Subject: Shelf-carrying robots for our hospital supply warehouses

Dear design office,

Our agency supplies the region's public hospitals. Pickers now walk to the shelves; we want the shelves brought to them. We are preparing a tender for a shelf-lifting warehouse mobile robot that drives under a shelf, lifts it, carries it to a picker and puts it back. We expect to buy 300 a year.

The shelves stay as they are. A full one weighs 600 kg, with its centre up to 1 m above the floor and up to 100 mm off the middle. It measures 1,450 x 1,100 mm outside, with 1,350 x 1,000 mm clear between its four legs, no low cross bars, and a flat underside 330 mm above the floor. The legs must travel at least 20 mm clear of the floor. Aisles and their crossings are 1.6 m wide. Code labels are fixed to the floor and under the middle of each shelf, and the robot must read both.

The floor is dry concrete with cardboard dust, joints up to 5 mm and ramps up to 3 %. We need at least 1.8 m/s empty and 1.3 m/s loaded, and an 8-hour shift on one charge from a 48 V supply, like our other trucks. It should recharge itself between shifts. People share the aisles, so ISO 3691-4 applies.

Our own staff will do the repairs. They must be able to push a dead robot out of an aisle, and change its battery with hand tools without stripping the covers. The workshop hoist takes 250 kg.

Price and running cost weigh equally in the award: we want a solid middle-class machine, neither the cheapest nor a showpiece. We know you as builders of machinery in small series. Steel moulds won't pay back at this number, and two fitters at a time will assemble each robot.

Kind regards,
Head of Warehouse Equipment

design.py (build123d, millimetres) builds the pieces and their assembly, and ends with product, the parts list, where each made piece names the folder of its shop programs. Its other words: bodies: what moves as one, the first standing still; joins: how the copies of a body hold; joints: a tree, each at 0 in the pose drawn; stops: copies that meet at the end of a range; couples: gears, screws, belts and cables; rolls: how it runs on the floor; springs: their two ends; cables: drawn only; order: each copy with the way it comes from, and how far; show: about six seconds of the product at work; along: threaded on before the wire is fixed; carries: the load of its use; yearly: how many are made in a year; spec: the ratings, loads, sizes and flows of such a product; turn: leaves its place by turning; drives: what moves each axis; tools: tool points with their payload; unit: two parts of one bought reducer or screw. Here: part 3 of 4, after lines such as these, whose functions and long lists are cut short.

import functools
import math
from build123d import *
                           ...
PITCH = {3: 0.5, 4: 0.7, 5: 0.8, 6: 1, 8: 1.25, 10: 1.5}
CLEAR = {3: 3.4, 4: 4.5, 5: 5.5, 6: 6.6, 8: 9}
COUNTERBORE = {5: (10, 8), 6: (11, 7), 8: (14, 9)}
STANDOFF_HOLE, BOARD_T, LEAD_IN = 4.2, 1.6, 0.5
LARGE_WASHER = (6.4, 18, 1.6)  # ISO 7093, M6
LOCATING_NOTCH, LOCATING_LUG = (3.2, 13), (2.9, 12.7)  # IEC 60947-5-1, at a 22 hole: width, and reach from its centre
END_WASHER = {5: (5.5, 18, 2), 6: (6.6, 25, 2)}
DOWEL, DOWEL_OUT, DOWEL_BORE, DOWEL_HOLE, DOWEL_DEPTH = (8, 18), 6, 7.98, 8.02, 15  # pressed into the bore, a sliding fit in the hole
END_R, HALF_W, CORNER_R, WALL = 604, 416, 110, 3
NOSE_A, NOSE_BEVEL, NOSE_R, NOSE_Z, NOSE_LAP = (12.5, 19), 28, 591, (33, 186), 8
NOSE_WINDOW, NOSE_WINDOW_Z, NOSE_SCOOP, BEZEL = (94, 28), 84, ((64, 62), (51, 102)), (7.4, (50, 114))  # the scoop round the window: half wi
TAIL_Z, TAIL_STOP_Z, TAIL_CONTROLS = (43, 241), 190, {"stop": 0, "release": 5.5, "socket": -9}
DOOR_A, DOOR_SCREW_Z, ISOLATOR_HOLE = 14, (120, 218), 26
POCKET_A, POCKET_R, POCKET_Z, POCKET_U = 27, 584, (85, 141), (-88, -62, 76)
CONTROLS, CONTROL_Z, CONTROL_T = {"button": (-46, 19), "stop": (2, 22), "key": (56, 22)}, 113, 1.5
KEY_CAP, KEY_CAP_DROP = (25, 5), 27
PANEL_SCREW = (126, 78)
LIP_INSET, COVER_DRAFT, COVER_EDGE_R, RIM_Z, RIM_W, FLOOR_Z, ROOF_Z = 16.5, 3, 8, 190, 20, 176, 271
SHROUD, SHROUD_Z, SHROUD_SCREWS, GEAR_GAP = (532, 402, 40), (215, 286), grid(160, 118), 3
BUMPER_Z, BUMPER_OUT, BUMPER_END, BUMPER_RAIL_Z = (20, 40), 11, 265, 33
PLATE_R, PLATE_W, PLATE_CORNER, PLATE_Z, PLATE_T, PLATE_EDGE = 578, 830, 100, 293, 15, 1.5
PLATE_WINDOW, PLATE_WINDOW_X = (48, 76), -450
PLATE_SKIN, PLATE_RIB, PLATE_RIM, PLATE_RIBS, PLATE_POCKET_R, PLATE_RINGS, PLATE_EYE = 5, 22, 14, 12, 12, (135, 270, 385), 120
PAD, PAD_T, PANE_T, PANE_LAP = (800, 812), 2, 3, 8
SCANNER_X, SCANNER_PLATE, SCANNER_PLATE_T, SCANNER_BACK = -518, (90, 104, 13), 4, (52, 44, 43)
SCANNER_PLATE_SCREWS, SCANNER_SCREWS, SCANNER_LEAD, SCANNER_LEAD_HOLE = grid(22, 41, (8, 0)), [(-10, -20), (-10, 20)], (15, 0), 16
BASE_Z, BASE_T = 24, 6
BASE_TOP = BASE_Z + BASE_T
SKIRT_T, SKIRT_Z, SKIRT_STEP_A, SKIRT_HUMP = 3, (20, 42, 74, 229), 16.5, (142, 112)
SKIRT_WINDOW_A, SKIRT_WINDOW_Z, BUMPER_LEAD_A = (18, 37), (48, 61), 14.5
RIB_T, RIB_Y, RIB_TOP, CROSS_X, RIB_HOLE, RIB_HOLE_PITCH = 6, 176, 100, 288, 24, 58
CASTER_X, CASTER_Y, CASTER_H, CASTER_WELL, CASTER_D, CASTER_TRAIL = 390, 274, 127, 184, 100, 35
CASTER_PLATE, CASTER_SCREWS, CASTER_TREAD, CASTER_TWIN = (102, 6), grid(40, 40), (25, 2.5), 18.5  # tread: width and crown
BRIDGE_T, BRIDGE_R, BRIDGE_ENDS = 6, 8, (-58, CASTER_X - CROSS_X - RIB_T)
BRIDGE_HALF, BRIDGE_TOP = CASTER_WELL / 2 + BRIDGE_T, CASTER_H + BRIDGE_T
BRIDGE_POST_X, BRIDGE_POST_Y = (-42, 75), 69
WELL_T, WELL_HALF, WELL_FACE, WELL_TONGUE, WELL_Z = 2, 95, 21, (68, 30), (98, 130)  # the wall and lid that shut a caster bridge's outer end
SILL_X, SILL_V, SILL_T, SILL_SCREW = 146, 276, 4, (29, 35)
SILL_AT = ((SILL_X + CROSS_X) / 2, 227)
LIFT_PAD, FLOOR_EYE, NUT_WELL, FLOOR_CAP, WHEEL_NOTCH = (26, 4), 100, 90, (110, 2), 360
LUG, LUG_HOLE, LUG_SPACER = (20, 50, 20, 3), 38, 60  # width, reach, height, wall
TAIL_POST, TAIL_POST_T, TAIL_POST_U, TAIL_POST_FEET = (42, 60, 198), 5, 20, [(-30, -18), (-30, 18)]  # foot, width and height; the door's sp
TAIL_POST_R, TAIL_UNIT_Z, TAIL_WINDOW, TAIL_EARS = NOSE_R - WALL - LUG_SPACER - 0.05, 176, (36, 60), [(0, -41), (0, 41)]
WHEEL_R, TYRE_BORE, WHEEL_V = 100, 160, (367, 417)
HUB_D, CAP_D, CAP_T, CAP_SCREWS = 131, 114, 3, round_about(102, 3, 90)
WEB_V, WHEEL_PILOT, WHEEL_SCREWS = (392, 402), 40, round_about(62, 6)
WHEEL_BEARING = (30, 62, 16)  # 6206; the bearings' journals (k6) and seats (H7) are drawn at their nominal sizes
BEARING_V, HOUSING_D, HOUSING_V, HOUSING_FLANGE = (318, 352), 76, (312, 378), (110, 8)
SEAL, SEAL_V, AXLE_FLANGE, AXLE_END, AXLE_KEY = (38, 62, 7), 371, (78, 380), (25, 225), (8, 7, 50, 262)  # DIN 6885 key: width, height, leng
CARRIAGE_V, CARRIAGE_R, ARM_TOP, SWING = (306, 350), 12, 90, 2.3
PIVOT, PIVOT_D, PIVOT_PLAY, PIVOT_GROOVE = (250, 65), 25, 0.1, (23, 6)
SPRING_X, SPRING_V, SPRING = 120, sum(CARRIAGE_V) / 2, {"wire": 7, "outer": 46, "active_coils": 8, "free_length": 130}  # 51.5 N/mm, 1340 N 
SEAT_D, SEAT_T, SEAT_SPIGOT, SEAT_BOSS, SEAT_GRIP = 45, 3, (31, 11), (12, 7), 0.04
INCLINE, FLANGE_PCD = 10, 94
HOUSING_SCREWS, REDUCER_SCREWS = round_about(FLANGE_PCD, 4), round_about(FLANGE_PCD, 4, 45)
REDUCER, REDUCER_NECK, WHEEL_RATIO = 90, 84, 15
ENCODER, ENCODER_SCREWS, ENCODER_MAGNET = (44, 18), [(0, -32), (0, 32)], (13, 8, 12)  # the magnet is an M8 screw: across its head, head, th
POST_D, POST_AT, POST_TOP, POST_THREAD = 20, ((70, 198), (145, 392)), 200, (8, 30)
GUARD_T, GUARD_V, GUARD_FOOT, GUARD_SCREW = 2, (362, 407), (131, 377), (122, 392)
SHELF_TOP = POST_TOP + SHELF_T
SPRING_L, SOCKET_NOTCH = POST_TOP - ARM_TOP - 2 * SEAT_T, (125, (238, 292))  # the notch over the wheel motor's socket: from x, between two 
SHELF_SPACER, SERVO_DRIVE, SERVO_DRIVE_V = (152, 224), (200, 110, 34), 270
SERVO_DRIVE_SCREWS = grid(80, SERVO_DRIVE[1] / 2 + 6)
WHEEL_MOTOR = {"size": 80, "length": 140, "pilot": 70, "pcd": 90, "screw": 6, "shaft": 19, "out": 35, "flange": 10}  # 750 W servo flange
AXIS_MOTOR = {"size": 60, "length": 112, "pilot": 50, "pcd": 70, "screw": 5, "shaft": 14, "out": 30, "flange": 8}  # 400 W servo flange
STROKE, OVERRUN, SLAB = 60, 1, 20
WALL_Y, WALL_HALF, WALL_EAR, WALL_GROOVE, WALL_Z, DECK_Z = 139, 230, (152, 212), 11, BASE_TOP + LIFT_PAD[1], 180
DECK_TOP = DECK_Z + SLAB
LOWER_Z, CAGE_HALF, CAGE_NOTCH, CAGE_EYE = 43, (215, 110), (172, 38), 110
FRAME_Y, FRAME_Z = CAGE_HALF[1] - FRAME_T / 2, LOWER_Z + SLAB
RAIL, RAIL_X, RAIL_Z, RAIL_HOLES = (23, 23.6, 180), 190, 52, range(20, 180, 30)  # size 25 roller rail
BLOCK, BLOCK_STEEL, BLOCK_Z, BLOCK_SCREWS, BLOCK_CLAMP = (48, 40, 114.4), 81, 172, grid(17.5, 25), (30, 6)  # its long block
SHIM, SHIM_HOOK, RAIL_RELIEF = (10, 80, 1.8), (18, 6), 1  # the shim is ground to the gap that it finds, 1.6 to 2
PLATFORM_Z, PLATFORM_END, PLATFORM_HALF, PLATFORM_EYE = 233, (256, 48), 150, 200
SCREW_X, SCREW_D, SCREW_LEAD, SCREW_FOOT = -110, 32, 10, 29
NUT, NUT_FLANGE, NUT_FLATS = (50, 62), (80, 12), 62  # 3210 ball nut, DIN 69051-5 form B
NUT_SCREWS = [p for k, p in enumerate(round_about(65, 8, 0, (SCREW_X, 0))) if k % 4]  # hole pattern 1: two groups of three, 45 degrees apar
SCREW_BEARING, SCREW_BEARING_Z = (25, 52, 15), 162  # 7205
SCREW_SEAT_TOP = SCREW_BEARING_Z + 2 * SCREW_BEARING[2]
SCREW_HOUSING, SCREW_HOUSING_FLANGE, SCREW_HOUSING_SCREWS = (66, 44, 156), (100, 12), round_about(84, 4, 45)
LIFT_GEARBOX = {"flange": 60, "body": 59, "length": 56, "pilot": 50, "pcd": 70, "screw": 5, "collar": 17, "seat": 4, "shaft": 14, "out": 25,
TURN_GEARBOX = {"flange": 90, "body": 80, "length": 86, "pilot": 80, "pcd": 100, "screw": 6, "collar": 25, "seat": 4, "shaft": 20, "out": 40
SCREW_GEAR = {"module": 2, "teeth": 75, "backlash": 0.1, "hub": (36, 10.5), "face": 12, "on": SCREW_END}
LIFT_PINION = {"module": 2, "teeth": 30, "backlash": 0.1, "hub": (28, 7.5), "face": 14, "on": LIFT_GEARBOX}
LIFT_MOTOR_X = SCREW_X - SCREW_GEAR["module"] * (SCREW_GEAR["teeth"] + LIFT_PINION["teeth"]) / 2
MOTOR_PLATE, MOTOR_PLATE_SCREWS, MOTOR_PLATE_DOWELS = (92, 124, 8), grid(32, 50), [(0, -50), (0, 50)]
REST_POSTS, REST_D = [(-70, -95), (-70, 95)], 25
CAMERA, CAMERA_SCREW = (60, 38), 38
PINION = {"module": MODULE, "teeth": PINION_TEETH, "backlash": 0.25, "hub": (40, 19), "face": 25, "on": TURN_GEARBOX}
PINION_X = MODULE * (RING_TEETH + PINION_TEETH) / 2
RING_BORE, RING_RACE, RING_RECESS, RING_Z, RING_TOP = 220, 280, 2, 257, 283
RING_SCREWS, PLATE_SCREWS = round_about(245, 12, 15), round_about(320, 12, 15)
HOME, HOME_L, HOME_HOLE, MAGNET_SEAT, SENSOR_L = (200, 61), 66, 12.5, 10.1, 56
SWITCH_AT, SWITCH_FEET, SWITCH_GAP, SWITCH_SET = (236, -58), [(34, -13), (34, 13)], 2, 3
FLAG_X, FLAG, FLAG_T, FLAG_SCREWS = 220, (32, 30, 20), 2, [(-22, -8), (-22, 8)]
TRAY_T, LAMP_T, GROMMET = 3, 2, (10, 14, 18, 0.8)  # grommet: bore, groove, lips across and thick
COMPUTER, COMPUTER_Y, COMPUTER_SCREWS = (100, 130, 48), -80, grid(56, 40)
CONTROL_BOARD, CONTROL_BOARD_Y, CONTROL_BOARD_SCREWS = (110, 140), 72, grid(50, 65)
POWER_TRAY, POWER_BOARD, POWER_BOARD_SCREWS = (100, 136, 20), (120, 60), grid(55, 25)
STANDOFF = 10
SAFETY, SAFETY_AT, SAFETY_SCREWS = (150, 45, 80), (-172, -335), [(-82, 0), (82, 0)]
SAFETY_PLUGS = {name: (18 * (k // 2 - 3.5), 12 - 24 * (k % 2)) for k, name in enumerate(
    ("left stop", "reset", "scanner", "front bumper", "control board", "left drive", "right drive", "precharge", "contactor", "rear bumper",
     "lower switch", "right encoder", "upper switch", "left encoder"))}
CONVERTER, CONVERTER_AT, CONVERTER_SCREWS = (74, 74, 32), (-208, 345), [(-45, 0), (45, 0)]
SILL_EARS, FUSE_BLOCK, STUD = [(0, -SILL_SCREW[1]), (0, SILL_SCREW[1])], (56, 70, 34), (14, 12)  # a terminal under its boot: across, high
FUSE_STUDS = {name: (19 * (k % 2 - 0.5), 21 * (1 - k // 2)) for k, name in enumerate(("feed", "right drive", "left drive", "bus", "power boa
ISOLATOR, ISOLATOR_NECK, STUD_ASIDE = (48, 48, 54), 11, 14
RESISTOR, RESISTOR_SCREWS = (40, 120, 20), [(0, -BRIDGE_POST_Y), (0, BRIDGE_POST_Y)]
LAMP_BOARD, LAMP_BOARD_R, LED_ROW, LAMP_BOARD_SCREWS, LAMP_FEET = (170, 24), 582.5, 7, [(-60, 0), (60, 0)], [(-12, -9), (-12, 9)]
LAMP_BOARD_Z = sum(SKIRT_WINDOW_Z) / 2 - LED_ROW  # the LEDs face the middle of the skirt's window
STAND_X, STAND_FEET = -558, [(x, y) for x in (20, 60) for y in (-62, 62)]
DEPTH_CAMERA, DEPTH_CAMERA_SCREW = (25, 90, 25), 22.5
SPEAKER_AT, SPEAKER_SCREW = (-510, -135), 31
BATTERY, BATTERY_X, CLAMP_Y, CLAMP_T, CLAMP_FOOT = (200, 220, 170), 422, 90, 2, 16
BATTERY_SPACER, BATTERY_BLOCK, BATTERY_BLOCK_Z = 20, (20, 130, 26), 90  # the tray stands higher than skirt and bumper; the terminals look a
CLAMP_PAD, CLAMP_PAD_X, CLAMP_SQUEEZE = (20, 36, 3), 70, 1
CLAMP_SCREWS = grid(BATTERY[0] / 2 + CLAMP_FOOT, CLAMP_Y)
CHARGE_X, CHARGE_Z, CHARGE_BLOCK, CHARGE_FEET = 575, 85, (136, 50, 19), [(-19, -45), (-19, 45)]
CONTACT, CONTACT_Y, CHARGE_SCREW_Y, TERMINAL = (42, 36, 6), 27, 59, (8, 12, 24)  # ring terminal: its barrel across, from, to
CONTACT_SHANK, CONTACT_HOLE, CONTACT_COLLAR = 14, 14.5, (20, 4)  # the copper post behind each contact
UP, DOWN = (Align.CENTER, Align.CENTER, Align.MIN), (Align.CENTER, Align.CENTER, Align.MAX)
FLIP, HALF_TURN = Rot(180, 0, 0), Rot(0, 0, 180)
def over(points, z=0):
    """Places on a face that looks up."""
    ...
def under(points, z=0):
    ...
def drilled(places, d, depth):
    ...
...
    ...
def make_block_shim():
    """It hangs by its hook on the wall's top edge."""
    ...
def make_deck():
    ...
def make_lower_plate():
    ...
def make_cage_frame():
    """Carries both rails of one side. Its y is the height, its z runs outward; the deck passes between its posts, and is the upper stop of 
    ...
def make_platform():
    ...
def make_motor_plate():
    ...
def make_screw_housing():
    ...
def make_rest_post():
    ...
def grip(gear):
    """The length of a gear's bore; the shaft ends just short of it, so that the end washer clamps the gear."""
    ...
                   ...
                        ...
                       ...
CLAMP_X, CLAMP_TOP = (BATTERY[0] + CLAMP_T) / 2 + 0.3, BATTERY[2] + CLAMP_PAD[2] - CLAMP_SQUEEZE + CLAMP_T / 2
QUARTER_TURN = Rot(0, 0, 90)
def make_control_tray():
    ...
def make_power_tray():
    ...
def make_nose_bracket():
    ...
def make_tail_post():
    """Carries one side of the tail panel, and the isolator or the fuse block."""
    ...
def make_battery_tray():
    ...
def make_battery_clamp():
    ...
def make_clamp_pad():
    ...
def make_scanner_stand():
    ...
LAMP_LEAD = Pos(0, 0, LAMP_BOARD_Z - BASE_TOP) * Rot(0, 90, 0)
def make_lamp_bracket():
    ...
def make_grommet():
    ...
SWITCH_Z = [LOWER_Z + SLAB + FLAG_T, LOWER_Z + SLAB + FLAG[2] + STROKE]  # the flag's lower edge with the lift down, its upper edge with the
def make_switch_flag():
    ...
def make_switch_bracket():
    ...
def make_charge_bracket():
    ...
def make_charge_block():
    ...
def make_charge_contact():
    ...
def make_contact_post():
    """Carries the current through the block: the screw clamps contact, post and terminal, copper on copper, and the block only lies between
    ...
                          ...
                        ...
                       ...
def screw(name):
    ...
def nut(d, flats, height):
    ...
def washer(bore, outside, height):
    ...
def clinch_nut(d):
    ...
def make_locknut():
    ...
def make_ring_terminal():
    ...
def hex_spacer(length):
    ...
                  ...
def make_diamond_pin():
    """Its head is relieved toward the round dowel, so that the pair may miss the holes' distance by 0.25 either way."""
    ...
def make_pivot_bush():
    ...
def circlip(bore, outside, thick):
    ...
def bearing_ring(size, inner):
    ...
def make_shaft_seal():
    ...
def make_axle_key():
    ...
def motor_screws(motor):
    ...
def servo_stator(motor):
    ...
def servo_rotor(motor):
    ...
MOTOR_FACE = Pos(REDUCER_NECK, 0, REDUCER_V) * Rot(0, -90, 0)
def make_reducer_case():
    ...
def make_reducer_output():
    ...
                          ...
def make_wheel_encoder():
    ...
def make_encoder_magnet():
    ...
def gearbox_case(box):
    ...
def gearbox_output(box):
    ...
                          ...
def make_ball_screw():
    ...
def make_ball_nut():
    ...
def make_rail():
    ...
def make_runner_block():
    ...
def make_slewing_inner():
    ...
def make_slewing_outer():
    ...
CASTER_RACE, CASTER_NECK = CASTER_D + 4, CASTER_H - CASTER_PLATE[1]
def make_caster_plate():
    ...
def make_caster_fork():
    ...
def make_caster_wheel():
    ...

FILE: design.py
def make_scanner_base():
    with BuildPart() as part:
        with BuildSketch():
            RectangleRounded(62, 62, 22)
        extrude(amount=34)
        with BuildSketch(Plane.XY.offset(34)):
            RectangleRounded(70, 70, 28)
        extrude(amount=15)
        chamfer(part.faces().sort_by(Axis.Z)[-1].edges(), 6)
        with BuildSketch():  # the plug housing at its back
            RectangleRounded(*SCANNER_BACK[:2], 6, align=(Align.MIN, Align.CENTER))
        extrude(amount=SCANNER_BACK[2])
        for x, y in grid(9, 9)[:2]:  # cooling ribs round the front
            with Locations((x, y, 4)), PolarLocations(22, 4, 100 if y > 0 else 190, 92):
                Box(2.4, 4, 25, align=UP, mode=Mode.SUBTRACT)
        drilled(under(SCANNER_SCREWS), 4, 9)
    return part.part


def make_scanner_hood():
    with BuildPart() as part:
        Cone(23, 29, 33, align=UP)
        turned(33, [(58, 37)], edge=1.5)
    return part.part


def eared_box(size, screws, d, foot=3, fins=0):
    """A closed unit on a foot plate."""
    with BuildPart() as part:
        with BuildSketch():
            RectangleRounded(*size[:2], 4)
        extrude(amount=size[2])
        with BuildSketch():
            RectangleRounded(*(max(size[k], 2 * (max(p[k] for p in screws) + d + 1)) for k in (0, 1)), 4)
        extrude(amount=foot)
        for k in range(fins):
            block((size[0] - 24, 4, 6), (0, 9 * (k - (fins - 1) / 2), size[2] - 6), mode=Mode.SUBTRACT)
        drilled(over(screws, foot), CLEAR[d], foot)
    return part.part


DRIVE_SOCKETS = {"motor": -36, "encoder": -12, "supply": 14, "stop": 14, "bus": 38}  # the supply at the rear end, the stop inputs at the front


def make_servo_drive():
    with BuildPart() as part:
        add(eared_box(SERVO_DRIVE, SERVO_DRIVE_SCREWS, 4, 4, 9))
        for s in (-1, 1):
            for y in sorted(set(DRIVE_SOCKETS.values())):
                block((20, 18, 16), (s * SERVO_DRIVE[0] / 2, y, 10))
        block((18, 20, 16), (0, -SERVO_DRIVE[1] / 2, 10))  # the brake resistor's socket
    return part.part


COMPUTER_SOCKETS = [(x, COMPUTER[1] / 2 - y) for y in (14, 34) for x in (-36, -12, 12, 36)]


def make_computer():
    with BuildPart() as part:
        add(eared_box(COMPUTER, COMPUTER_SCREWS, 4, 3, 5))
        for x, y in COMPUTER_SOCKETS:
            block((16, 14, 20), (x, y, COMPUTER[2] - 8))
    return part.part


def make_code_camera():
    with BuildPart() as part:
        add(eared_box((CAMERA[0], CAMERA[0], CAMERA[1] - 12), CAMERA_SCREWS, 5, 4))
        turned(CAMERA[1] - 12, [(56, CAMERA[1])], [(0, CAMERA[1] - 4), (20, CAMERA[1])])
    return part.part


def make_depth_camera():
    with BuildPart() as part:
        with BuildSketch():
            SlotOverall(*DEPTH_CAMERA[1:])
        extrude(amount=DEPTH_CAMERA[0])
        drilled(over([(-30, 0), (-8, 0), (12, 0), (30, 0)], DEPTH_CAMERA[0]), 9, 1)
        drilled(under([(-DEPTH_CAMERA_SCREW, 0), (DEPTH_CAMERA_SCREW, 0)]), 3, 7)
    return part.part


def make_battery():
    with BuildPart() as part:
        with BuildSketch():
            RectangleRounded(*BATTERY[:2], 6)
        extrude(amount=BATTERY[2])
        chamfer(part.faces().sort_by(Axis.Z)[-1].edges(), 2.5)
        aft = (Align.MIN, Align.CENTER, Align.CENTER)
        block((25, 110, 14), (BATTERY[0] / 2, 0, 24), aft)  # handle
        block((19, 90, 14), (BATTERY[0] / 2, 0, 24), aft, Mode.SUBTRACT)
        block(BATTERY_BLOCK, (BATTERY[0] / 2, 0, BATTERY_BLOCK_Z), aft)
    return part.part


def make_converter():
    return eared_box(CONVERTER, CONVERTER_SCREWS, 5, 3, 6)


def make_safety_controller():
    with BuildPart() as part:
        add(eared_box(SAFETY, SAFETY_SCREWS, 5))
        for x, y in SAFETY_PLUGS.values():
            block((15, 14, 8), (x, y, SAFETY[2]))
    return part.part


FUSE_PLUGS = {**dict(zip(FUSE_STUDS, under(FUSE_STUDS.values()))), "minus": Pos(STUD_ASIDE, -FUSE_BLOCK[1] / 2, 16) * Rot(90, 0, 0),
              **{name: Pos(STUD[1] / 2 - FUSE_BLOCK[0] / 2, y, 18) * Rot(0, -90, 0) for name, y in (("socket", -12), ("charge", 12))}}
ISOLATOR_PLUGS = [Pos(-STUD_ASIDE, s * ISOLATOR[1] / 2, ISOLATOR[2] / 2) * Rot(-90 * s, 0, 0) for s in (-1, 1)]
ISOLATOR_TOP = ISOLATOR[2] + ISOLATOR_NECK


def make_fuse_block():
    """The fuses lie under its lid; the fixed cables leave at its back."""
    with BuildPart() as part:
        add(eared_box((20, 60, 3), TAIL_EARS, 5))
        block(FUSE_BLOCK, (0, 0, 0))
        chamfer(part.faces().sort_by(Axis.Z)[-1].edges(), 3)
        for at in FUSE_PLUGS.values():
            rod(*STUD, at)
    return part.part


def make_isolator():
    with BuildPart() as part:
        add(eared_box((20, 60, 3), TAIL_EARS, 5))
        with BuildSketch():
            RectangleRounded(*ISOLATOR[:2], 2)
        extrude(amount=ISOLATOR[2])
        turned(0, [(CONTROLS["stop"][1], ISOLATOR_TOP)])
        for d, length in ((16, 3.1), (10.1, 17)):
            rod(d, length, (0, 0, ISOLATOR_TOP - 17), Mode.SUBTRACT)
        block((14.4, 4.4, 17), (0, 0, ISOLATOR_TOP - 17), mode=Mode.SUBTRACT)
        for at in ISOLATOR_PLUGS:
            rod(*STUD, at)
    return part.part


def make_isolator_handle():
    """Its bayonet lugs let it out only when it is turned off."""
    with BuildPart() as part:
        rod(10, 18, (0, 0, -17))
        block((4, 14, 3), (0, 0, -17))
        with BuildSketch(Plane.XY.offset(1)):
            SlotOverall(44, 12, rotation=90)
        extrude(amount=11)
    return part.part


def make_brake_resistor(): return eared_box(RESISTOR, RESISTOR_SCREWS, 6, 2)


def make_contactor():
    with BuildPart() as part:
        add(eared_box((30, 60, 3), SILL_EARS, 5))
        turned(0, [(56, 52)], edge=2)
        for y in (-13, 13):
            rod(14, 14, (0, y, 52))
    return part.part


def make_antenna():
    with BuildPart() as part:
        turned(-6, [(6, 0), (26, 14), (10, 70)], edge=0.6)
    return part.part


def locating_lug(depth):
    block((*LOCATING_LUG, depth), (0, 0, 0), (Align.CENTER, Align.MIN, Align.MAX))


def make_stop_button():
    with BuildPart() as part:
        turned(-42, [(20, -14), (CONTROLS["stop"][1], 0), (29, 3), (18, 7), (40, 15)])
        locating_lug(1 + CONTROL_T)
        with BuildSketch(Plane.XZ):
            with BuildLine():
                Polyline((0, 17.5), (0, 15), (19.5, 15))
                RadiusArc((19.5, 15), (0, 17.5), -77.3)
            make_face()
        revolve(axis=Axis.Z)
    return part.part


def make_stop_legend():
    with BuildPart() as part:
        with BuildSketch():
            RectangleRounded(50, 50, 4)
        extrude(amount=1)
        notched([Pos(0, 0, 1)], CONTROLS["stop"][1] + 0.4, 1)
    return part.part

def push_button(d):
    with BuildPart() as part:
        turned(-32, [(d - 3, -14), (d, 0), (d + 6, 2.5)])
        turned_groove(d - 4, 1.5, 1, d - 2)
    return part.part


def make_service_socket():  # under its cap
    with BuildPart() as part:
        turned(-32, [(20, -14), (CONTROLS["stop"][1], 0), (29, 2), (26, 6)])
        locating_lug(CONTROL_T)
    return part.part


def make_key_switch():
    with BuildPart() as part:
        turned(-40, [(20, -14), (CONTROLS["key"][1], 0), (31, 6)], edge=1)
        locating_lug(CONTROL_T)
        drilled([Pos(0, 0, 6)], 24, 1.5)
        block((2.1, 7.1, 20), (0, 0, -14), mode=Mode.SUBTRACT)
    return part.part


def make_key():
    with BuildPart() as part:
        block((2, 7, 22), (0, 0, -14))
        with BuildSketch(Plane.YZ):
            with Locations((0, 15)):
                RectangleRounded(22, 17, 6)
        extrude(amount=3, both=True)
    return part.part


def make_key_cap():
    """The key switch's dust cap, which hangs open on its strap."""
    d, thick = KEY_CAP
    with BuildPart() as part:
        block((6, KEY_CAP_DROP - 15.5, 1.5), (0, -(KEY_CAP_DROP + 15.5) / 2, 0.5))
        with Locations(Pos(0, -KEY_CAP_DROP, d / 2 + 1) * Rot(-90, 0, 0)):
            add(plain(0, [KEY_CAP], [(0, thick - 2), (d - 5, thick)]))
    return part.part


def make_sensor(length=SENSOR_L):
    return plain(-length, [(12, 0)])


def bumper_band(*rows):
    with BuildPart() as part:
        add(hull(*rows))
        add(hull((WALL, 0), (WALL, 60)), mode=Mode.SUBTRACT)
        split(bisect_by=Plane.YZ.offset(-BUMPER_END), keep=Keep.BOTTOM)
    return part.part


@functools.cache
def bumper_tee(play):
    low, high = BUMPER_RAIL_Z - 4.5 - play, BUMPER_RAIL_Z + 4.5 + play
    with BuildPart() as part:
        add(bumper_band((WALL - 3.5 - play, low), (WALL - 3.5 - play, high)))
        for a, b in ((low, low + 1.5), (high - 1.5, high)):
            add(hull((WALL - 1.5 + play, a), (WALL - 1.5 + play, b)), mode=Mode.SUBTRACT)
    return part.part


def make_bumper_rail():
    with BuildPart() as part:
        add(bumper_tee(0))
        countersunk([p * Pos(0, 0, 3.5) * Rot(0, 0, 45) for p in bumper_screws(0)], 3, 4)
        drilled([facing(BUMPER_LEAD_A, END_R + 1, 0, BUMPER_RAIL_Z + 1).location], 4.6, 6)
    return part.part


def make_bumper():
    (low, high), out = BUMPER_Z, WALL - BUMPER_OUT
    with BuildPart() as part:
        add(bumper_band((out + 4, low), (out, low + 4), (out, high - 4), (out + 4, high)))
        add(bumper_tee(0.05), mode=Mode.SUBTRACT)
    return part.part


# ================================================================ places
def at_each(frames, places): return [f * p for f in frames for p in places]
def raised(places, z): return [p * Pos(0, 0, z) for p in places]


UNITS = [Location(), HALF_TURN]  # left, right
AXLES = at_each(UNITS, [Pos(0, 0, WHEEL_R) * Rot(90, 0, 0)])
CARRIAGES = [AXLES[0], Pos(0, sum(CARRIAGE_V), 0) * AXLES[0]]
REDUCERS = [AXLES[0] * Rot(0, 0, 180 - INCLINE), AXLES[1] * Rot(0, 0, INCLINE)]
WHEEL_MOTORS = [REDUCERS[0] * MOTOR_FACE * HALF_TURN, REDUCERS[1] * MOTOR_FACE]
CASTERS = over(grid(CASTER_X, CASTER_Y))
WELLS = [on * UNITS[on.position.X > 0] for on in CASTERS]  # their x looks toward the cross rib
SPRINGS = over([(SPRING_X, -SPRING_V), (SPRING_X, SPRING_V)], ARM_TOP + SEAT_T)
ENCODERS = at_each(REDUCERS, under([(0, 0)], CARRIAGE_V[0] - REDUCER))
RESISTORS = at_each(WELLS[2:], [Pos(BRIDGE_POST_X[1], 0, BRIDGE_TOP)])
SILLS = [Pos(SILL_AT[0], s * SILL_AT[1], 0) * Rot(0, 0, 90 * s) for s in (-1, 1)]
FRAMES = at_each(UNITS, [Pos(0, -FRAME_Y, 0) * Rot(90, 0, 0)])
RAILS = [Pos(x, y, 0) * Rot(0, 0, 180 * (y < 0)) for x, y in grid(RAIL_X, CAGE_HALF[1])]
WALLS = at_each(UNITS, [Pos(0, -WALL_Y, 0) * Rot(90, 0, 0)])
SCREW_ON = Pos(SCREW_X, 0, 0)
LIFT_GEARBOX_ON, TURN_GEARBOX_ON = Pos(LIFT_MOTOR_X, 0, DECK_TOP), Pos(PINION_X, 0, PLATFORM_Z)
AXIS_MOTORS = [LIFT_GEARBOX_ON * Pos(0, 0, -LIFT_GEARBOX["length"]) * QUARTER_TURN, TURN_GEARBOX_ON * Pos(0, 0, -TURN_GEARBOX["length"]) * Rot(0, 0, -90)]
GEARS = [SCREW_GEAR, PINION, LIFT_PINION]
GEARS_ON = [on * Pos(0, 0, gear["on"]["seat"]) for on, gear in zip((SCREW_ON, TURN_GEARBOX_ON, LIFT_GEARBOX_ON), GEARS)]
END_WASHERS = [on * Pos(0, 0, grip(gear)) for on, gear in zip(GEARS_ON, GEARS)]
# Joints that a round dowel and a diamond pin locate: the two places, the joint's height, and 1 where the pins point down
PINNED = [(WALL_DOWELS, WALL_Z, 1), (FOOT_DOWELS[:2], FRAME_Z, 1), (FOOT_DOWELS[2:], FRAME_Z, 1), (HEAD_DOWELS, PLATFORM_Z, -1), ([(LIFT_MOTOR_X + x, y) for x, y in MOTOR_PLATE_DOWELS], DECK_TOP, -1)]
DOWELS, DIAMOND_PINS = ([Plane(origin=(*pair[k], z - s * DOWEL_OUT), x_dir=Vector(pair[1]) - Vector(pair[0]), z_dir=(0, 0, s)).location for pair, z, s in PINNED] for k in (0, 1))
CAMERAS = [Pos(0, 0, DECK_TOP), Pos(0, 0, DECK_Z) * QUARTER_TURN * FLIP]
SERVO_DRIVES = at_each(UNITS, [Pos(0, -SERVO_DRIVE_V, SHELF_TOP)])
COMPUTER_ON = CONTROL_TRAY_ON * Pos(0, COMPUTER_Y, TRAY_T)
CONTROL_BOARD_ON, POWER_BOARD_ON = raised([CONTROL_TRAY_ON * Pos(0, CONTROL_BOARD_Y, 0), POWER_TRAY_ON], STANDOFF)
LAMP_BOARDS = [facing(a, LAMP_BOARD_R, 0, LAMP_BOARD_Z).location for a in CORNER_ANGLES]
SCANNER_ON = Pos(SCANNER_X, 0, FLOOR_Z + SCANNER_PLATE_T)
CHARGE_BLOCK_ON = facing(180, CHARGE_X, 0, CHARGE_Z).location
CONTACTS = at_each([CHARGE_BLOCK_ON], over([(-CONTACT_Y, 0), (CONTACT_Y, 0)], CHARGE_BLOCK[2] + 1))
CONTACTOR_ON = Pos(SILL_AT[0] + SILL_SCREW[0], SILL_AT[1], RIB_TOP)
ISOLATOR_ON, FUSE_BLOCK_ON = (facing(180 + s * DOOR_A, TAIL_POST_R, s * TAIL_POST_U, TAIL_UNIT_Z).location for s in (-1, 1))
HANDLE_ON, DOOR_WASHERS = ISOLATOR_ON * Pos(0, 0, ISOLATOR_TOP), at_each([HALF_TURN], DOOR_HOLES)
ANTENNAS = over([(BRIDGE_POST_X[1] - CASTER_X, s * (CASTER_Y + BRIDGE_POST_Y)) for s in (-1, 1)], BRIDGE_TOP)
FLAG_ON = Pos(FLAG_X, SWITCH_AT[1], LOWER_Z + SLAB)
SWITCHES = [Pos(FLAG_X + SWITCH_GAP, SWITCH_AT[1], z) * Rot(0, -90, 0) for z in SWITCH_Z]
HOME_ON = Pos(*HOME, PLATE_Z - 3)
CONTROL_AT = {k: [facing(s * POCKET_A, POCKET_R + CONTROL_T, s * u, CONTROL_Z).location for s in (1, -1)] for k, (u, _) in CONTROLS.items()}
TAIL_AT = {k: facing(180 + a, NOSE_R, 0, TAIL_STOP_Z).location for k, a in TAIL_CONTROLS.items()}
STOPS = [CONTROL_AT["stop"][0], TAIL_AT["stop"]]
KEY_ON, SERVICE_ON, MODE_ON = CONTROL_AT["key"][0], CONTROL_AT["stop"][1], CONTROL_AT["key"][1]  # the right pocket's controls lie flat
RING_NUTS = raised([STOPS[0], KEY_ON, SERVICE_ON, MODE_ON], -CONTROL_T - WALL - 4) + raised(TAIL_AT.values(), -WALL - 4.2)
CLAMPS = at_each([BATTERY_ON, BATTERY_ON * HALF_TURN], over([(0, -CLAMP_Y), (0, CLAMP_Y)], CLAMP_T))
CONTACT_BACKS = at_each(CONTACTS, [Pos(0, 0, -CHARGE_BLOCK[2] - 1) * Rot(0, 180, 0)])
COVER_WASHERS, SHROUD_WASHERS = over(LINER_SCREWS[:2], FLOOR_Z) + over(LINER_SCREWS[2:] + COVER_SCREWS, ROOF_Z), over(SHROUD_SCREWS, SHROUD_Z[1])
TERMINALS = raised(CONTACT_BACKS, CONTACT_COLLAR[1])
BUMPER_SCREWS = raised(bumper_screws(0) + bumper_screws(180), 3.5)
PANEL_SCREWS = [Pos(end * PANEL_SCREW[0], s * HALF_W, PANEL_SCREW[1]) * Rot(-s * 90, 0, 0) for end, s in QUARTERS]

# Screws by their use: size, places. Those that clamp metal are set with medium-strength threadlocker; those that clamp plastic have a nylon locking patch, and take 1.5 Nm at most.
SCREWS = {
    "Caster screw": ("ISO4762 M8x20", at_each(CASTERS, under(CASTER_SCREWS, CASTER_NECK))),
    "Blanking screw": ("ISO7380 M6x8", over(grid(CASTER_X - BRIDGE_POST_X[0], CASTER_Y + BRIDGE_POST_Y), BRIDGE_TOP)),
    "Pivot screw": ("ISO7380 M8x25", under(PIVOT_FEET, BASE_Z)),
    "Pivot set screw": ("ISO4026 M5x12", over(PIVOT_BLOCKS, PIVOT[1] + PIVOT_GROOVE[0] / 2 + 12)),
    "Guard screw": ("ISO7380 M5x8", over(sorted(grid(*GUARD_SCREW), key=lambda p: p[1]), BASE_TOP + GUARD_T)),
    "Bumper screw": ("ISO10642 M3x8", BUMPER_SCREWS),
    "Post foot screw": ("ISO7380 M8x20", under(POSTS, BASE_Z)),
    "Post head screw": ("ISO10642 M8x35", over(POSTS, SHELF_TOP)),  # long enough to bite while the spring is still free, and to draw the plate down on it
    "Reducer screw": ("ISO4762 M8x50", at_each(REDUCERS, over(REDUCER_SCREWS, CARRIAGE_V[1] - COUNTERBORE[8][1]))),
    "Wheel housing screw": ("ISO4762 M8x25", at_each(REDUCERS, over(HOUSING_SCREWS, CARRIAGE_V[1] + HOUSING_FLANGE[1]))),
    "Wheel motor screw": ("ISO4762 M6x20", at_each(WHEEL_MOTORS, motor_screws(WHEEL_MOTOR))),
    "Encoder screw": ("ISO4762 M4x10", at_each(ENCODERS, over(ENCODER_SCREWS, 3))),
    "Wheel screw": ("ISO4762 M8x25", at_each(AXLES, over(WHEEL_SCREWS, WEB_V[1] + 3))),
    "Hub cap screw": ("ISO10642 M3x8", at_each(AXLES, over(CAP_SCREWS, WHEEL_V[1]))),
    "Servo drive screw": ("ISO4762 M4x12", at_each(SERVO_DRIVES, over(SERVO_DRIVE_SCREWS, 4))),
    "Wall foot screw": ("ISO7380 M8x30", under(WALL_FEET, BASE_Z)),
    "Deck screw": ("ISO4762 M8x30", over(WALL_HEADS, DECK_TOP - COUNTERBORE[8][1])),
    "Rest post screw": ("ISO4762 M8x40", over(REST_POSTS, PLATFORM_Z - OVERRUN - COUNTERBORE[8][1])),
    "Block screw": ("ISO4762 M6x16", at_each(WALLS, WALL_BLOCK_SCREWS)),
    "Block set screw": ("ISO4026 M6x16", at_each(WALLS, WALL_CLAMP_SCREWS)),
    "Rail screw": ("ISO4762 M6x25", at_each(RAILS, [Pos(0, RAIL[1] - 9, RAIL_Z + z) * Rot(-90, 0, 0) for z in RAIL_HOLES])),
    "Frame screw": ("ISO4762 M8x30", under(FRAME_FEET, LOWER_Z + COUNTERBORE[8][1]) + over(FRAME_HEADS, PLATFORM_Z + SLAB - COUNTERBORE[8][1])),
    "Ball nut screw": ("ISO7380 M8x30", under(NUT_SCREWS, LOWER_Z - NUT_FLANGE[1])),
    "Screw housing screw": ("ISO4762 M8x20", at_each([SCREW_ON], over(SCREW_HOUSING_SCREWS, DECK_TOP - COUNTERBORE[8][1]))),
    "Motor plate screw": ("ISO4762 M6x20", at_each([LIFT_GEARBOX_ON], over(MOTOR_PLATE_SCREWS, MOTOR_PLATE[2]))),
    "Lift gearbox screw": ("ISO10642 M5x16", at_each([LIFT_GEARBOX_ON], over(flange_screws(LIFT_GEARBOX), MOTOR_PLATE[2]))),
    "Turn gearbox screw": ("ISO4762 M6x22", at_each([TURN_GEARBOX_ON], over(flange_screws(TURN_GEARBOX), SLAB - COUNTERBORE[6][1]))),
    "Axis motor screw": ("ISO4762 M5x16", at_each(AXIS_MOTORS, motor_screws(AXIS_MOTOR))),
    "Pinion screw": ("ISO7380 M6x12", raised(END_WASHERS[:2], END_WASHER[6][2])),
    "Lift pinion screw": ("ISO7380 M5x12", raised(END_WASHERS[2:], END_WASHER[5][2])),
    "Ring screw": ("ISO4762 M8x35", over(RING_SCREWS, RING_TOP - 4 - COUNTERBORE[8][1])),
    "Plate screw": ("ISO10642 M8x40", over(PLATE_SCREWS, PLATE_Z + PLATE_T)),
    "Shroud screw": ("ISO7380 M6x12", raised(SHROUD_WASHERS, LARGE_WASHER[2])),
    "Flag screw": ("ISO7380 M5x12", at_each([FLAG_ON], over(FLAG_SCREWS, FLAG_T))),
    "Camera screw": ("ISO4762 M5x12", at_each(CAMERAS, over(CAMERA_SCREWS, 4))),
    "Foot screw": ("ISO7380 M5x8", raised(FOOT_SCREWS + SPEAKER_SCREWS, TRAY_T) + raised(LAMP_FOOT_SCREWS, LAMP_T)),
    "Computer screw": ("ISO7380 M4x12", at_each([COMPUTER_ON], over(COMPUTER_SCREWS, 3))),
    "Board screw": ("ISO7380 M3x6", at_each([CONTROL_BOARD_ON], over(CONTROL_BOARD_SCREWS, BOARD_T)) + at_each([POWER_BOARD_ON], over(POWER_BOARD_SCREWS, BOARD_T)) + at_each(LAMP_BOARDS, over(LAMP_BOARD_SCREWS, BOARD_T))),
    "Depth camera screw": ("ISO4762 M3x8", [Pos(STAND_X + TRAY_T, s * DEPTH_CAMERA_SCREW, NOSE_WINDOW_Z) * Rot(0, 90, 0) for s in (-1, 1)]),
    "Scanner screw": ("ISO10642 M4x10", at_each([SCANNER_ON], under(SCANNER_SCREWS, -SCANNER_PLATE_T))),
    "Scanner plate screw": ("ISO7380 M5x12", at_each([SCANNER_ON], over(SCANNER_PLATE_SCREWS))),
    "Clamp screw": ("ISO4762 M6x16", at_each([BATTERY_ON], over(CLAMP_SCREWS, 2 * CLAMP_T))),
    "Power unit screw": ("ISO7380 M5x8", raised(UNIT_SCREWS + at_each([CONTACTOR_ON], over(SILL_EARS)) + at_each([POWER_TRAY_ON], over(grid(*SILL_SCREW))), TRAY_T)),
    "Resistor screw": ("ISO7380 M6x8", at_each(RESISTORS, over(RESISTOR_SCREWS, 2))),
    "Tail unit screw": ("ISO7380 M5x8", at_each([ISOLATOR_ON, FUSE_BLOCK_ON], over(TAIL_EARS, 3))),
    "Tail post screw": ("ISO7380 M6x12", raised(TAIL_POST_SCREWS, TAIL_POST_T)),
    "Charge block screw": ("ISO4762 M5x16", at_each([CHARGE_BLOCK_ON], over([(-CHARGE_SCREW_Y, 0), (CHARGE_SCREW_Y, 0)], CHARGE_BLOCK[2] - COUNTERBORE[5][1]))),
    "Contact screw": ("ISO10642 M6x35", CONTACTS),
    "Lug screw": ("ISO4762 M6x10", at_each(LUGS, [Pos(LUG_HOLE, 0, LUG[3])])),
    "Panel screw": ("ISO7380 M4x8", PANEL_SCREWS),
    "Nose screw": ("ISO7380 M4x8", NOSE_SCREWS),
    "Door screw": ("ISO7380 M6x12", raised(DOOR_WASHERS, LARGE_WASHER[2])),
    "Cover screw": ("ISO7380 M6x12", raised(COVER_WASHERS, LARGE_WASHER[2])),
}


def put(piece, places): return [p * piece for p in places]
def screws(use): return put(screw(SCREWS[use][0]), SCREWS[use][1])


if __name__ == "__main__":
    assembly = Compound(children=[
        Location() * make_base_plate(),  # Base plate-1
        *put(make_long_rib(), at_each(UNITS, [Pos(0, -RIB_Y, BASE_TOP) * Rot(90, 0, 0)])),  # Long rib
        *put(make_cross_rib(), at_each(UNITS, [Pos(CROSS_X, 0, BASE_TOP) * QUARTER_TURN * Rot(90, 0, 0)])),  # Cross rib
        *put(make_caster_bridge(), at_each(WELLS, [Pos(sum(BRIDGE_ENDS) / 2, 0, 0) * QUARTER_TURN])),  # Caster bridge
        *put(make_sill(), SILLS),  # Sill
        *put(make_well_wall(), at_each(WELLS, [Pos(0, 0, (BASE_TOP + WELL_Z[0]) / 2) * Rot(0, 0, -90) * Rot(90, 0, 0)])),  # Well wall
        *put(make_well_lid(), WELLS),  # Well lid
        *put(make_lift_pad(), at_each(UNITS, [Pos(0, -WALL_Y - SLAB / 2, BASE_TOP)])),  # Lift pad
        Pos(SCREW_X, 0, BASE_Z - FLOOR_CAP[1]) * make_floor_cap(),  # Floor cap-1
        *put(make_skirt(), UNITS),  # Skirt
        *put(clinch_nut(4), at_each(PANEL_SCREWS, [Pos(0, 0, -WALL - SKIRT_T) * FLIP])),  # Skirt nut
        *put(make_caster_plate(), CASTERS),  # Caster plate
        *put(make_caster_fork(), CASTERS),  # Caster fork
        *put(make_caster_wheel(), [on * Pos(CASTER_TRAIL, s * CASTER_TWIN, CASTER_D / 2) * Rot(90, 0, 0) for s in (-1, 1) for on in CASTERS]),  # Caster wheel
        *put(nut(8, 13, 6.8), at_each(CASTERS, over(CASTER_SCREWS, BRIDGE_TOP))),  # Caster nut
        *put(make_bumper_rail(), UNITS),  # Bumper rail
        *put(make_bumper(), UNITS),  # Bumper
        *put(make_pillar(), over(POSTS, BASE_TOP)),  # Pillar
        *put(make_carriage(), CARRIAGES),  # Carriage
        *put(make_pivot_bush(), at_each(CARRIAGES, BUSH_SEATS)),  # Pivot bush
        *put(make_pivot_pin(), at_each([Pos(PIVOT[0], 0, PIVOT[1] - WHEEL_R)], AXLES)),  # Pivot pin
        *put(make_pivot_block(), at_each(over(PIVOT_BLOCKS, BASE_TOP), [Rot(90, 0, 0)])),  # Pivot block
        *put(make_spring(), SPRINGS),  # Spring
        *put(make_spring_seat(), at_each(SPRINGS, [Pos(0, 0, -SEAT_T), Pos(0, 0, SPRING_L + SEAT_T) * FLIP])),  # Spring seat
        *put(make_wheel_guard(), at_each(UNITS, [Pos(0, -sum(GUARD_V) / 2, BASE_TOP)])),  # Wheel guard
        *put(make_drive_top_plate(), raised(UNITS, POST_TOP)),  # Drive top plate
        *put(make_reducer_case(), REDUCERS),  # Reducer case
        *put(make_reducer_output(), at_each(AXLES, [QUARTER_TURN])),  # Reducer output
        *put(make_reducer_input(), WHEEL_MOTORS),  # Reducer input
        *put(servo_stator(WHEEL_MOTOR), WHEEL_MOTORS),  # Wheel motor stator
        *put(servo_rotor(WHEEL_MOTOR), WHEEL_MOTORS),  # Wheel motor rotor
        *put(make_wheel_housing(), REDUCERS),  # Wheel bearing housing
        *put(bearing_ring(WHEEL_BEARING, False), at_each(AXLES, [Pos(0, 0, v) for v in BEARING_V])),  # Wheel bearing outer ring
        *put(bearing_ring(WHEEL_BEARING, True), at_each(AXLES, [Pos(0, 0, v) for v in BEARING_V])),  # Wheel bearing inner ring
        *put(make_outer_spacer(), raised(AXLES, BEARING_V[1] - SPACER_L)),  # Outer spacer
        *put(make_inner_spacer(), raised(AXLES, BEARING_V[1] - SPACER_L)),  # Inner spacer
        *put(circlip(55, HOUSING_GROOVE[0], 2), raised(AXLES, CLIP_V)),  # Housing circlip
        *put(circlip(AXLE_GROOVE[0], 36, 1.5), raised(AXLES, BEARING_V[0] - 1.5)),  # Axle circlip
        *put(make_shaft_seal(), raised(AXLES, SEAL_V)),  # Shaft seal
        *put(make_axle(), AXLES),  # Axle
        *put(make_axle_key(), at_each(AXLES, [KEY_SEAT])),  # Axle key
        *put(make_encoder_magnet(), at_each(AXLES, under([(0, 0)], AXLE_END[1]))),  # Encoder magnet
        *put(make_wheel_encoder(), ENCODERS),  # Wheel encoder
        *put(make_wheel_centre(), AXLES),  # Wheel centre
        *put(make_tyre(), AXLES),  # Tyre
        *put(make_hub_ring(), AXLES),  # Hub ring
        *put(make_hub_cap(), raised(AXLES, WHEEL_V[1] - CAP_T)),  # Hub cap
        *put(make_servo_drive(), SERVO_DRIVES),  # Servo drive
        *put(make_brake_resistor(), RESISTORS),  # Brake resistor
        *put(make_lift_wall(), WALLS),  # Lift wall
        *put(make_dowel(), DOWELS + over(PIVOT_BLOCKS, BASE_TOP - DOWEL_OUT)),  # Dowel
        *put(make_diamond_pin(), DIAMOND_PINS),  # Diamond pin
        Pos(0, 0, DECK_Z) * make_deck(),  # Deck-1
        *put(make_rest_post(), over(REST_POSTS, DECK_TOP)),  # Rest post
        Pos(0, 0, LOWER_Z) * make_lower_plate(),  # Lower plate-1
        *put(make_cage_frame(), FRAMES),  # Cage frame
        *put(make_rail(), raised(RAILS, RAIL_Z)),  # Rail
        *put(make_runner_block(), raised(RAILS, BLOCK_Z)),  # Runner block
        *put(make_block_shim(), at_each(WALLS, [Pos(BLOCK_FLANKS[0], WALL_EAR[1], (WALL_GROOVE - SHIM[0]) / 2) * Rot(0, -90, 0)])),  # Block shim
        Pos(0, 0, PLATFORM_Z) * make_platform(),  # Platform-1
        SCREW_ON * make_ball_screw(),  # Ball screw-1

        SCREW_ON * make_ball_nut(),  # Ball nut-1
        SCREW_ON * make_screw_housing(),  # Screw bearing housing-1
        *put(bearing_ring(SCREW_BEARING, False), [Pos(SCREW_X, 0, SCREW_BEARING_Z + k * SCREW_BEARING[2]) for k in (0, 1)]),  # Screw bearing outer ring
        *put(bearing_ring(SCREW_BEARING, True), [Pos(SCREW_X, 0, SCREW_BEARING_Z + k * SCREW_BEARING[2]) for k in (0, 1)]),  # Screw bearing inner ring
        Pos(SCREW_X, 0, SCREW_SEAT_TOP) * make_locknut(),  # Locknut-1
        GEARS_ON[0] * make_screw_gear(),  # Screw gear-1
        GEARS_ON[2] * make_lift_pinion(),  # Lift pinion-1
        END_WASHERS[2] * washer(*END_WASHER[5]),  # Lift pinion washer-1
        LIFT_GEARBOX_ON * make_motor_plate(),  # Motor plate-1
        LIFT_GEARBOX_ON * gearbox_case(LIFT_GEARBOX),  # Lift gearbox case-1
        LIFT_GEARBOX_ON * gearbox_output(LIFT_GEARBOX),  # Lift gearbox output-1
        AXIS_MOTORS[0] * make_gearbox_input(),  # Lift gearbox input-1
        TURN_GEARBOX_ON * gearbox_case(TURN_GEARBOX),  # Turn gearbox case-1
        TURN_GEARBOX_ON * gearbox_output(TURN_GEARBOX),  # Turn gearbox output-1
        AXIS_MOTORS[1] * make_gearbox_input(),  # Turn gearbox input-1
        *put(servo_stator(AXIS_MOTOR), AXIS_MOTORS),  # Axis motor stator
        *put(servo_rotor(AXIS_MOTOR), AXIS_MOTORS),  # Axis motor rotor
        GEARS_ON[1] * make_pinion(),  # Pinion-1
        *put(washer(*END_WASHER[6]), END_WASHERS[:2]),  # Pinion washer
        Location() * make_slewing_inner(),  # Slewing inner ring-1
        Location() * make_slewing_outer(),  # Slewing gear ring-1
        *put(hex_spacer(SHROUD_Z[1] - WALL - PLATFORM_Z - SLAB), over(SHROUD_SCREWS, PLATFORM_Z + SLAB)),  # Shroud spacer
        Location() * make_lift_shroud(),  # Lift shroud-1
        *put(washer(*LARGE_WASHER), SHROUD_WASHERS),  # Shroud washer
        Pos(0, 0, RING_TOP) * make_riser_ring(),  # Riser ring-1
        Pos(0, 0, PLATE_Z) * make_top_plate(),  # Top plate-1
        Pos(0, 0, PLATE_Z + PLATE_T) * make_grip_pad(),  # Grip pad-1
        Pos(PLATE_WINDOW_X, 0, PLATE_Z + PLATE_T - PLATE_SKIN - PANE_T) * make_front_pane(),  # Front pane-1
        *put(make_camera_pane(), [Pos(0, 0, z) for z in (PLATE_Z + PLATE_T - PLATE_SKIN - PANE_T, BASE_TOP)]),  # Camera pane
        Pos(*HOME, PLATE_Z) * plain(0, [(10, 3)], edge=0.2),  # Home magnet-1
        HOME_ON * make_sensor(HOME_L),  # Home switch-1
        FLAG_ON * make_switch_flag(),  # Switch flag-1
        SWITCH_BRACKET_ON * make_switch_bracket(),  # Switch bracket-1
        *put(make_sensor(), SWITCHES),  # Lift switch
        *put(nut(12, 17, 4), [Pos(*HOME, PLATFORM_Z + z) for z in (SLAB, -4)] + [Pos(SWITCH_AT[0] + x, SWITCH_AT[1], z) * Rot(0, 90, 0) for z in SWITCH_Z for x in (-4, TRAY_T)]),  # Switch nut
        *put(make_code_camera(), CAMERAS),  # Code camera
        CONTROL_TRAY_ON * QUARTER_TURN * make_control_tray(),  # Control tray-1
        COMPUTER_ON * make_computer(),  # Computer-1
        CONTROL_BOARD_ON * make_control_board(),  # Control board-1
        POWER_TRAY_ON * make_power_tray(),  # Power tray-1
        POWER_BOARD_ON * make_power_board(),  # Power board-1
        *put(washer(3, STANDOFF_HOLE, STANDOFF), raised(SCREWS["Board screw"][1][:8], -BOARD_T - STANDOFF)),  # Tray standoff
        *put(make_lamp_bracket(), LAMP_BRACKETS),  # Lamp bracket
        *put(make_grommet(), at_each(LAMP_BRACKETS, [LAMP_LEAD])),  # Grommet
        *put(washer(3, STANDOFF_HOLE, STANDOFF), raised(SCREWS["Board screw"][1][8:], -BOARD_T - STANDOFF)),  # Lamp standoff
        *put(make_lamp_board(), LAMP_BOARDS),  # Lamp board
        STAND_ON * make_scanner_stand(),  # Scanner stand-1
        *put(clinch_nut(5), at_each([SCANNER_ON], under(SCANNER_PLATE_SCREWS, -SCANNER_PLATE_T - WALL - TRAY_T))),  # Stand nut
        facing(0, -STAND_X, 0, NOSE_WINDOW_Z).location * make_depth_camera(),  # Depth camera-1
        Pos(SCANNER_X, 0, FLOOR_Z) * make_scanner_plate(),  # Scanner plate-1
        SCANNER_ON * make_scanner_base(),  # Scanner base-1
        SCANNER_ON * Pos(0, 0, 49) * make_scanner_hood(),  # Scanner hood-1
        Pos(*SPEAKER_AT, BASE_TOP) * eared_box((48, 48, 26), [(-SPEAKER_SCREW, 0), (SPEAKER_SCREW, 0)], 5),  # Speaker-1
        *put(make_antenna(), ANTENNAS),  # Antenna
        *put(hex_spacer(BATTERY_SPACER), BATTERY_FEET),  # Tray spacer
        BATTERY_ON * QUARTER_TURN * make_battery_tray(),  # Battery tray-1
        BATTERY_ON * Pos(0, 0, CLAMP_T) * make_battery(),  # Battery-1
        *put(make_battery_clamp(), CLAMPS),  # Battery clamp
        *put(make_clamp_pad(), at_each(CLAMPS, [Pos(CLAMP_PAD_X, 0, CLAMP_TOP - CLAMP_T / 2)])),  # Clamp pad
        CONVERTER_ON * make_converter(),  # Converter-1
        CONTACTOR_ON * make_contactor(),  # Contactor-1
        *put(make_tail_post(), TAIL_POSTS),  # Tail post
        FUSE_BLOCK_ON * make_fuse_block(),  # Fuse block-1
        SAFETY_ON * make_safety_controller(),  # Safety controller-1
        CHARGE_BRACKET_ON * make_charge_bracket(),  # Charge bracket-1
        *put(clinch_nut(5), at_each([CHARGE_BLOCK_ON], under([(-CHARGE_SCREW_Y, 0), (CHARGE_SCREW_Y, 0)], -TRAY_T))),  # Bracket nut
        CHARGE_BLOCK_ON * make_charge_block(),  # Charge block-1
        *put(make_charge_contact(), raised(CONTACTS, -CONTACT[2])),  # Charge contact
        *put(make_contact_post(), CONTACT_BACKS),  # Contact post
        *put(washer(6.4, 14, 1.5), raised(TERMINALS, 1)),  # Contact washer
        *put(nut(6, 10, 5.2), raised(TERMINALS, 2.5)),  # Contact nut
        *put(make_ring_terminal(), TERMINALS),  # Ring terminal
        *put(hex_spacer(LUG_SPACER), LUG_FEET + over(COVER_SCREWS[:4], SHELF_TOP) + raised(DOOR_WASHERS, TAIL_POST_R - NOSE_R)),  # Short spacer
        *put(hex_spacer(FLOOR_Z - WALL - BRIDGE_TOP), over(LINER_SCREWS[:2], BRIDGE_TOP)),  # Middle spacer
        *put(hex_spacer(ROOF_Z - WALL - BRIDGE_TOP), over(LINER_SCREWS[2:] + COVER_SCREWS[4:], BRIDGE_TOP)),  # Long spacer
        *put(make_nose_bracket(), NOSE_BRACKETS),  # Nose bracket
        Location() * make_front_left_panel(),  # Front left panel-1
        Location() * make_front_right_panel(),  # Front right panel-1
        HALF_TURN * make_rear_left_panel(),  # Rear left panel-1
        HALF_TURN * make_rear_right_panel(),  # Rear right panel-1
        Location() * make_nose_panel(),  # Nose panel-1
        Location() * make_camera_bezel(),  # Camera bezel-1
        HALF_TURN * make_tail_panel(),  # Tail panel-1
        *put(washer(*LARGE_WASHER), DOOR_WASHERS),  # Door washer
        *put(make_lug(), LUGS),  # Lug
        Location() * make_recess_liner(),  # Recess liner-1
        Location() * make_top_cover(),  # Top cover-1
        *put(washer(*LARGE_WASHER), COVER_WASHERS),  # Cover washer
        *put(make_left_lens(), UNITS),  # Left lens
        *put(make_right_lens(), UNITS),  # Right lens
        *put(make_control_panel(), [facing(POCKET_A, POCKET_R).location, facing(-POCKET_A, POCKET_R + CONTROL_T).location * Rot(0, 180, 0)]),  # Control panel
        *put(make_stop_legend(), STOPS),  # Stop legend
        *put(make_stop_button(), raised(STOPS, 1)),  # Stop button
        *put(push_button(CONTROLS["button"][1]), CONTROL_AT["button"]),  # Push button
        KEY_ON * make_key_switch(),  # Key switch-1
        KEY_ON * make_key(),  # Key-1
        KEY_ON * make_key_cap(),  # Key cap-1
        SERVICE_ON * make_service_socket(),  # Service socket-1
        MODE_ON * push_button(CONTROLS["key"][1]),  # Mode button-1
        TAIL_AT["release"] * push_button(CONTROLS["key"][1]),  # Release button-1
        TAIL_AT["socket"] * make_service_socket(),  # Charge socket-1
        ISOLATOR_ON * make_isolator(),  # Isolator-1
        HANDLE_ON * make_isolator_handle(),  # Isolator handle-1
        *put(nut(22, 26, 4), RING_NUTS),  # Ring nut
        *put(nut(19, 22, 3), raised(CONTROL_AT["button"], -CONTROL_T - WALL - 3)),  # Button nut
        *screws("Caster screw"),  # Caster screw
        *screws("Blanking screw"),  # Blanking screw
        *screws("Pivot screw"),  # Pivot screw
        *screws("Pivot set screw"),  # Pivot set screw
        *screws("Guard screw"),  # Guard screw
        *screws("Bumper screw"),  # Bumper screw
        *screws("Post foot screw"),  # Post foot screw
        *screws("Post head screw"),  # Post head screw
        *screws("Reducer screw"),  # Reducer screw
        *screws("Wheel housing screw"),  # Wheel housing screw
        *screws("Wheel motor screw"),  # Wheel motor screw
        *screws("Encoder screw"),  # Encoder screw
        *screws("Wheel screw"),  # Wheel screw
        *screws("Hub cap screw"),  # Hub cap screw
        *screws("Servo drive screw"),  # Servo drive screw
        *screws("Wall foot screw"),  # Wall foot screw
        *screws("Deck screw"),  # Deck screw
        *screws("Rest post screw"),  # Rest post screw
        *screws("Block screw"),  # Block screw
        *screws("Block set screw"),  # Block set screw
        *screws("Rail screw"),  # Rail screw
        *screws("Frame screw"),  # Frame screw
        *screws("Ball nut screw"),  # Ball nut screw
        *screws("Screw housing screw"),  # Screw housing screw
        *screws("Motor plate screw"),  # Motor plate screw
        *screws("Lift gearbox screw"),  # Lift gearbox screw
        *screws("Turn gearbox screw"),  # Turn gearbox screw
        *screws("Axis motor screw"),  # Axis motor screw
        *screws("Lift pinion screw"),  # Lift pinion screw
        *screws("Pinion screw"),  # Pinion screw
        *screws("Ring screw"),  # Ring screw
        *screws("Plate screw"),  # Plate screw
        *screws("Shroud screw"),  # Shroud screw
        *screws("Flag screw"),  # Flag screw
        *screws("Camera screw"),  # Camera screw
        *screws("Foot screw"),  # Foot screw
        *screws("Computer screw"),  # Computer screw
        *screws("Board screw"),  # Board screw
        *screws("Depth camera screw"),  # Depth camera screw
        *screws("Scanner screw"),  # Scanner screw
        *screws("Scanner plate screw"),  # Scanner plate screw
        *screws("Clamp screw"),  # Clamp screw
        *screws("Power unit screw"),  # Power unit screw
        *screws("Resistor screw"),  # Resistor screw
        *screws("Tail unit screw"),  # Tail unit screw
        *screws("Tail post screw"),  # Tail post screw
        *screws("Charge block screw"),  # Charge block screw
        *screws("Contact screw"),  # Contact screw
        *screws("Lug screw"),  # Lug screw
        *screws("Panel screw"),  # Panel screw
        *screws("Nose screw"),  # Nose screw
        *screws("Door screw"),  # Door screw
        *screws("Cover screw"),  # Cover screw
    ])


# ================================================================ product
def made(name, material, finish): return {name: {"folder": name.lower().replace(" ", "_"), "material": material, "finish": finish}}
def bought(name, finish, grams, *threads, **words): return {"bought": name, "finish": finish, "grams": grams, **({"threads": list(threads)} if threads else {}), **words}


def thread(at, d, length, male=False, pitch=None):
    """From a place, so far along its -z."""
    return {"male": male, "d": d, "pitch": pitch or PITCH[d], "from": [round(v, 3) for v in at.position], "to": [round(v, 3) for v in (at * Pos(0, 0, -length)).position]}


def threads(places, d, length): return [thread(p, d, length) for p in places]
def spacer_data(length): return bought(f"hex spacer M6 x {length}, male and female", "zinc steel", round(0.62 * length), thread(Location(), 6, 6, True), thread(Pos(0, 0, length), 6, 14))


STEEL, ALUMINIUM, SHEET_ALUMINIUM = "mild steel S235", "aluminium 6061-T6", "aluminium 5052-H32"
SILVER, BLACK, FRAME = "#c6cad1 paint", "#1b1c20 plastic", "#23262e paint"
WHEEL_SERVO, AXIS_SERVO = "servo motor 48 V 750 W 2.39 Nm 3000 rpm with encoder and 24 V brake", "servo motor 48 V 400 W 1.27 Nm 3000 rpm with absolute encoder and 24 V brake"
WHEEL_GEARS, LIFT_GEARS, TURN_GEARS = "right-angle reducer 15:1, size 90, hollow shaft 25", "planetary gearbox 10:1, size 60, 500 N radial", "planetary gearbox 25:1, size 80, square flange, shaft 20, 2500 N radial"
CASTER, BALL_SCREW, SLEWING_RING = "twin-wheel swivel castor 100 mm for driverless trucks, 400 kg at 8 km/h, crowned polyurethane", "ball screw 32 x 10 with DIN 69051-5 flanged nut and wipers, ends machined", "sealed four-point slewing ring 220 x 366, 120 teeth module 3"
SCANNER, EDGE = "safety laser scanner 270 degrees, 4 m protective field, 24 V 4 W, two OSSD outputs, field inputs, Ethernet", "safety edge 20 x 11 with carrier rail, 8k2"
KEY_SWITCH, MAIN_SWITCH = "key switch 22 mm, 60 V 6 A, with locating lug, key and dust cap", "base-mounted battery isolator 60 V 150 A with auxiliary contact and removable handle"
LIFT_BEARING, SAFE_ENCODER = "sealed angular-contact ball bearing 7205 B-2RS, 25 x 52 x 15, greased for life", "bearingless two-channel safety encoder 24 V, PL d"


def gearbox_threads(box): return threads(over(flange_screws(box)), box["screw"], 10) + threads(under(flange_screws(AXIS_MOTOR), -box["length"]), AXIS_MOTOR["screw"], 10)
def end_thread(end): return thread(Pos(0, 0, end["out"]), end["end"], 14)


PIECES = {
    **made("Base plate", STEEL, FRAME), **made("Long rib", STEEL, FRAME), **made("Cross rib", STEEL, FRAME), **made("Caster bridge", STEEL, FRAME), **made("Skirt", STEEL, FRAME),
    **made("Sill", STEEL, FRAME), **made("Well wall", STEEL, FRAME), **made("Well lid", STEEL, FRAME), **made("Lift pad", STEEL, FRAME), **made("Floor cap", STEEL, FRAME), **made("Wheel guard", SHEET_ALUMINIUM, FRAME),
    **made("Pillar", ALUMINIUM, "aluminium"), **made("Carriage", ALUMINIUM, "aluminium"), **made("Pivot pin", "hardened shaft steel", "steel"), **made("Pivot block", ALUMINIUM, "aluminium"),
    **made("Spring", "spring steel", "blackened steel"), **made("Spring seat", "steel C45", "blackened steel"), **made("Block shim", STEEL, "steel"), **made("Tail post", STEEL, "zinc steel"), **made("Nose bracket", STEEL, "zinc steel"),
    **made("Drive top plate", ALUMINIUM, "aluminium"), **made("Wheel bearing housing", "steel C45", "blackened steel"), **made("Outer spacer", "steel C45", "steel"), **made("Inner spacer", "steel C45", "steel"),
    **made("Axle", "alloy steel 42CrMo4", "blackened steel"), **made("Wheel centre", "ductile iron", "#17181c paint"),
    **made("Tyre", "rubber", "#b8682a plastic"),  # polyurethane rubber, 93 Shore A
    **made("Hub ring", ALUMINIUM, "aluminium"), **made("Hub cap", SHEET_ALUMINIUM, "#1d1f22 paint"),
    **made("Lift wall", ALUMINIUM, "aluminium"), **made("Deck", ALUMINIUM, "aluminium"), **made("Rest post", ALUMINIUM, "aluminium"), **made("Lower plate", ALUMINIUM, "aluminium"),
    **made("Cage frame", ALUMINIUM, "aluminium"), **made("Platform", ALUMINIUM, "aluminium"), **made("Screw bearing housing", "steel C45", "blackened steel"), **made("Motor plate", STEEL, "zinc steel"),
    **made("Screw gear", "alloy steel 42CrMo4", "blackened steel"), **made("Lift pinion", "alloy steel 42CrMo4", "blackened steel"),
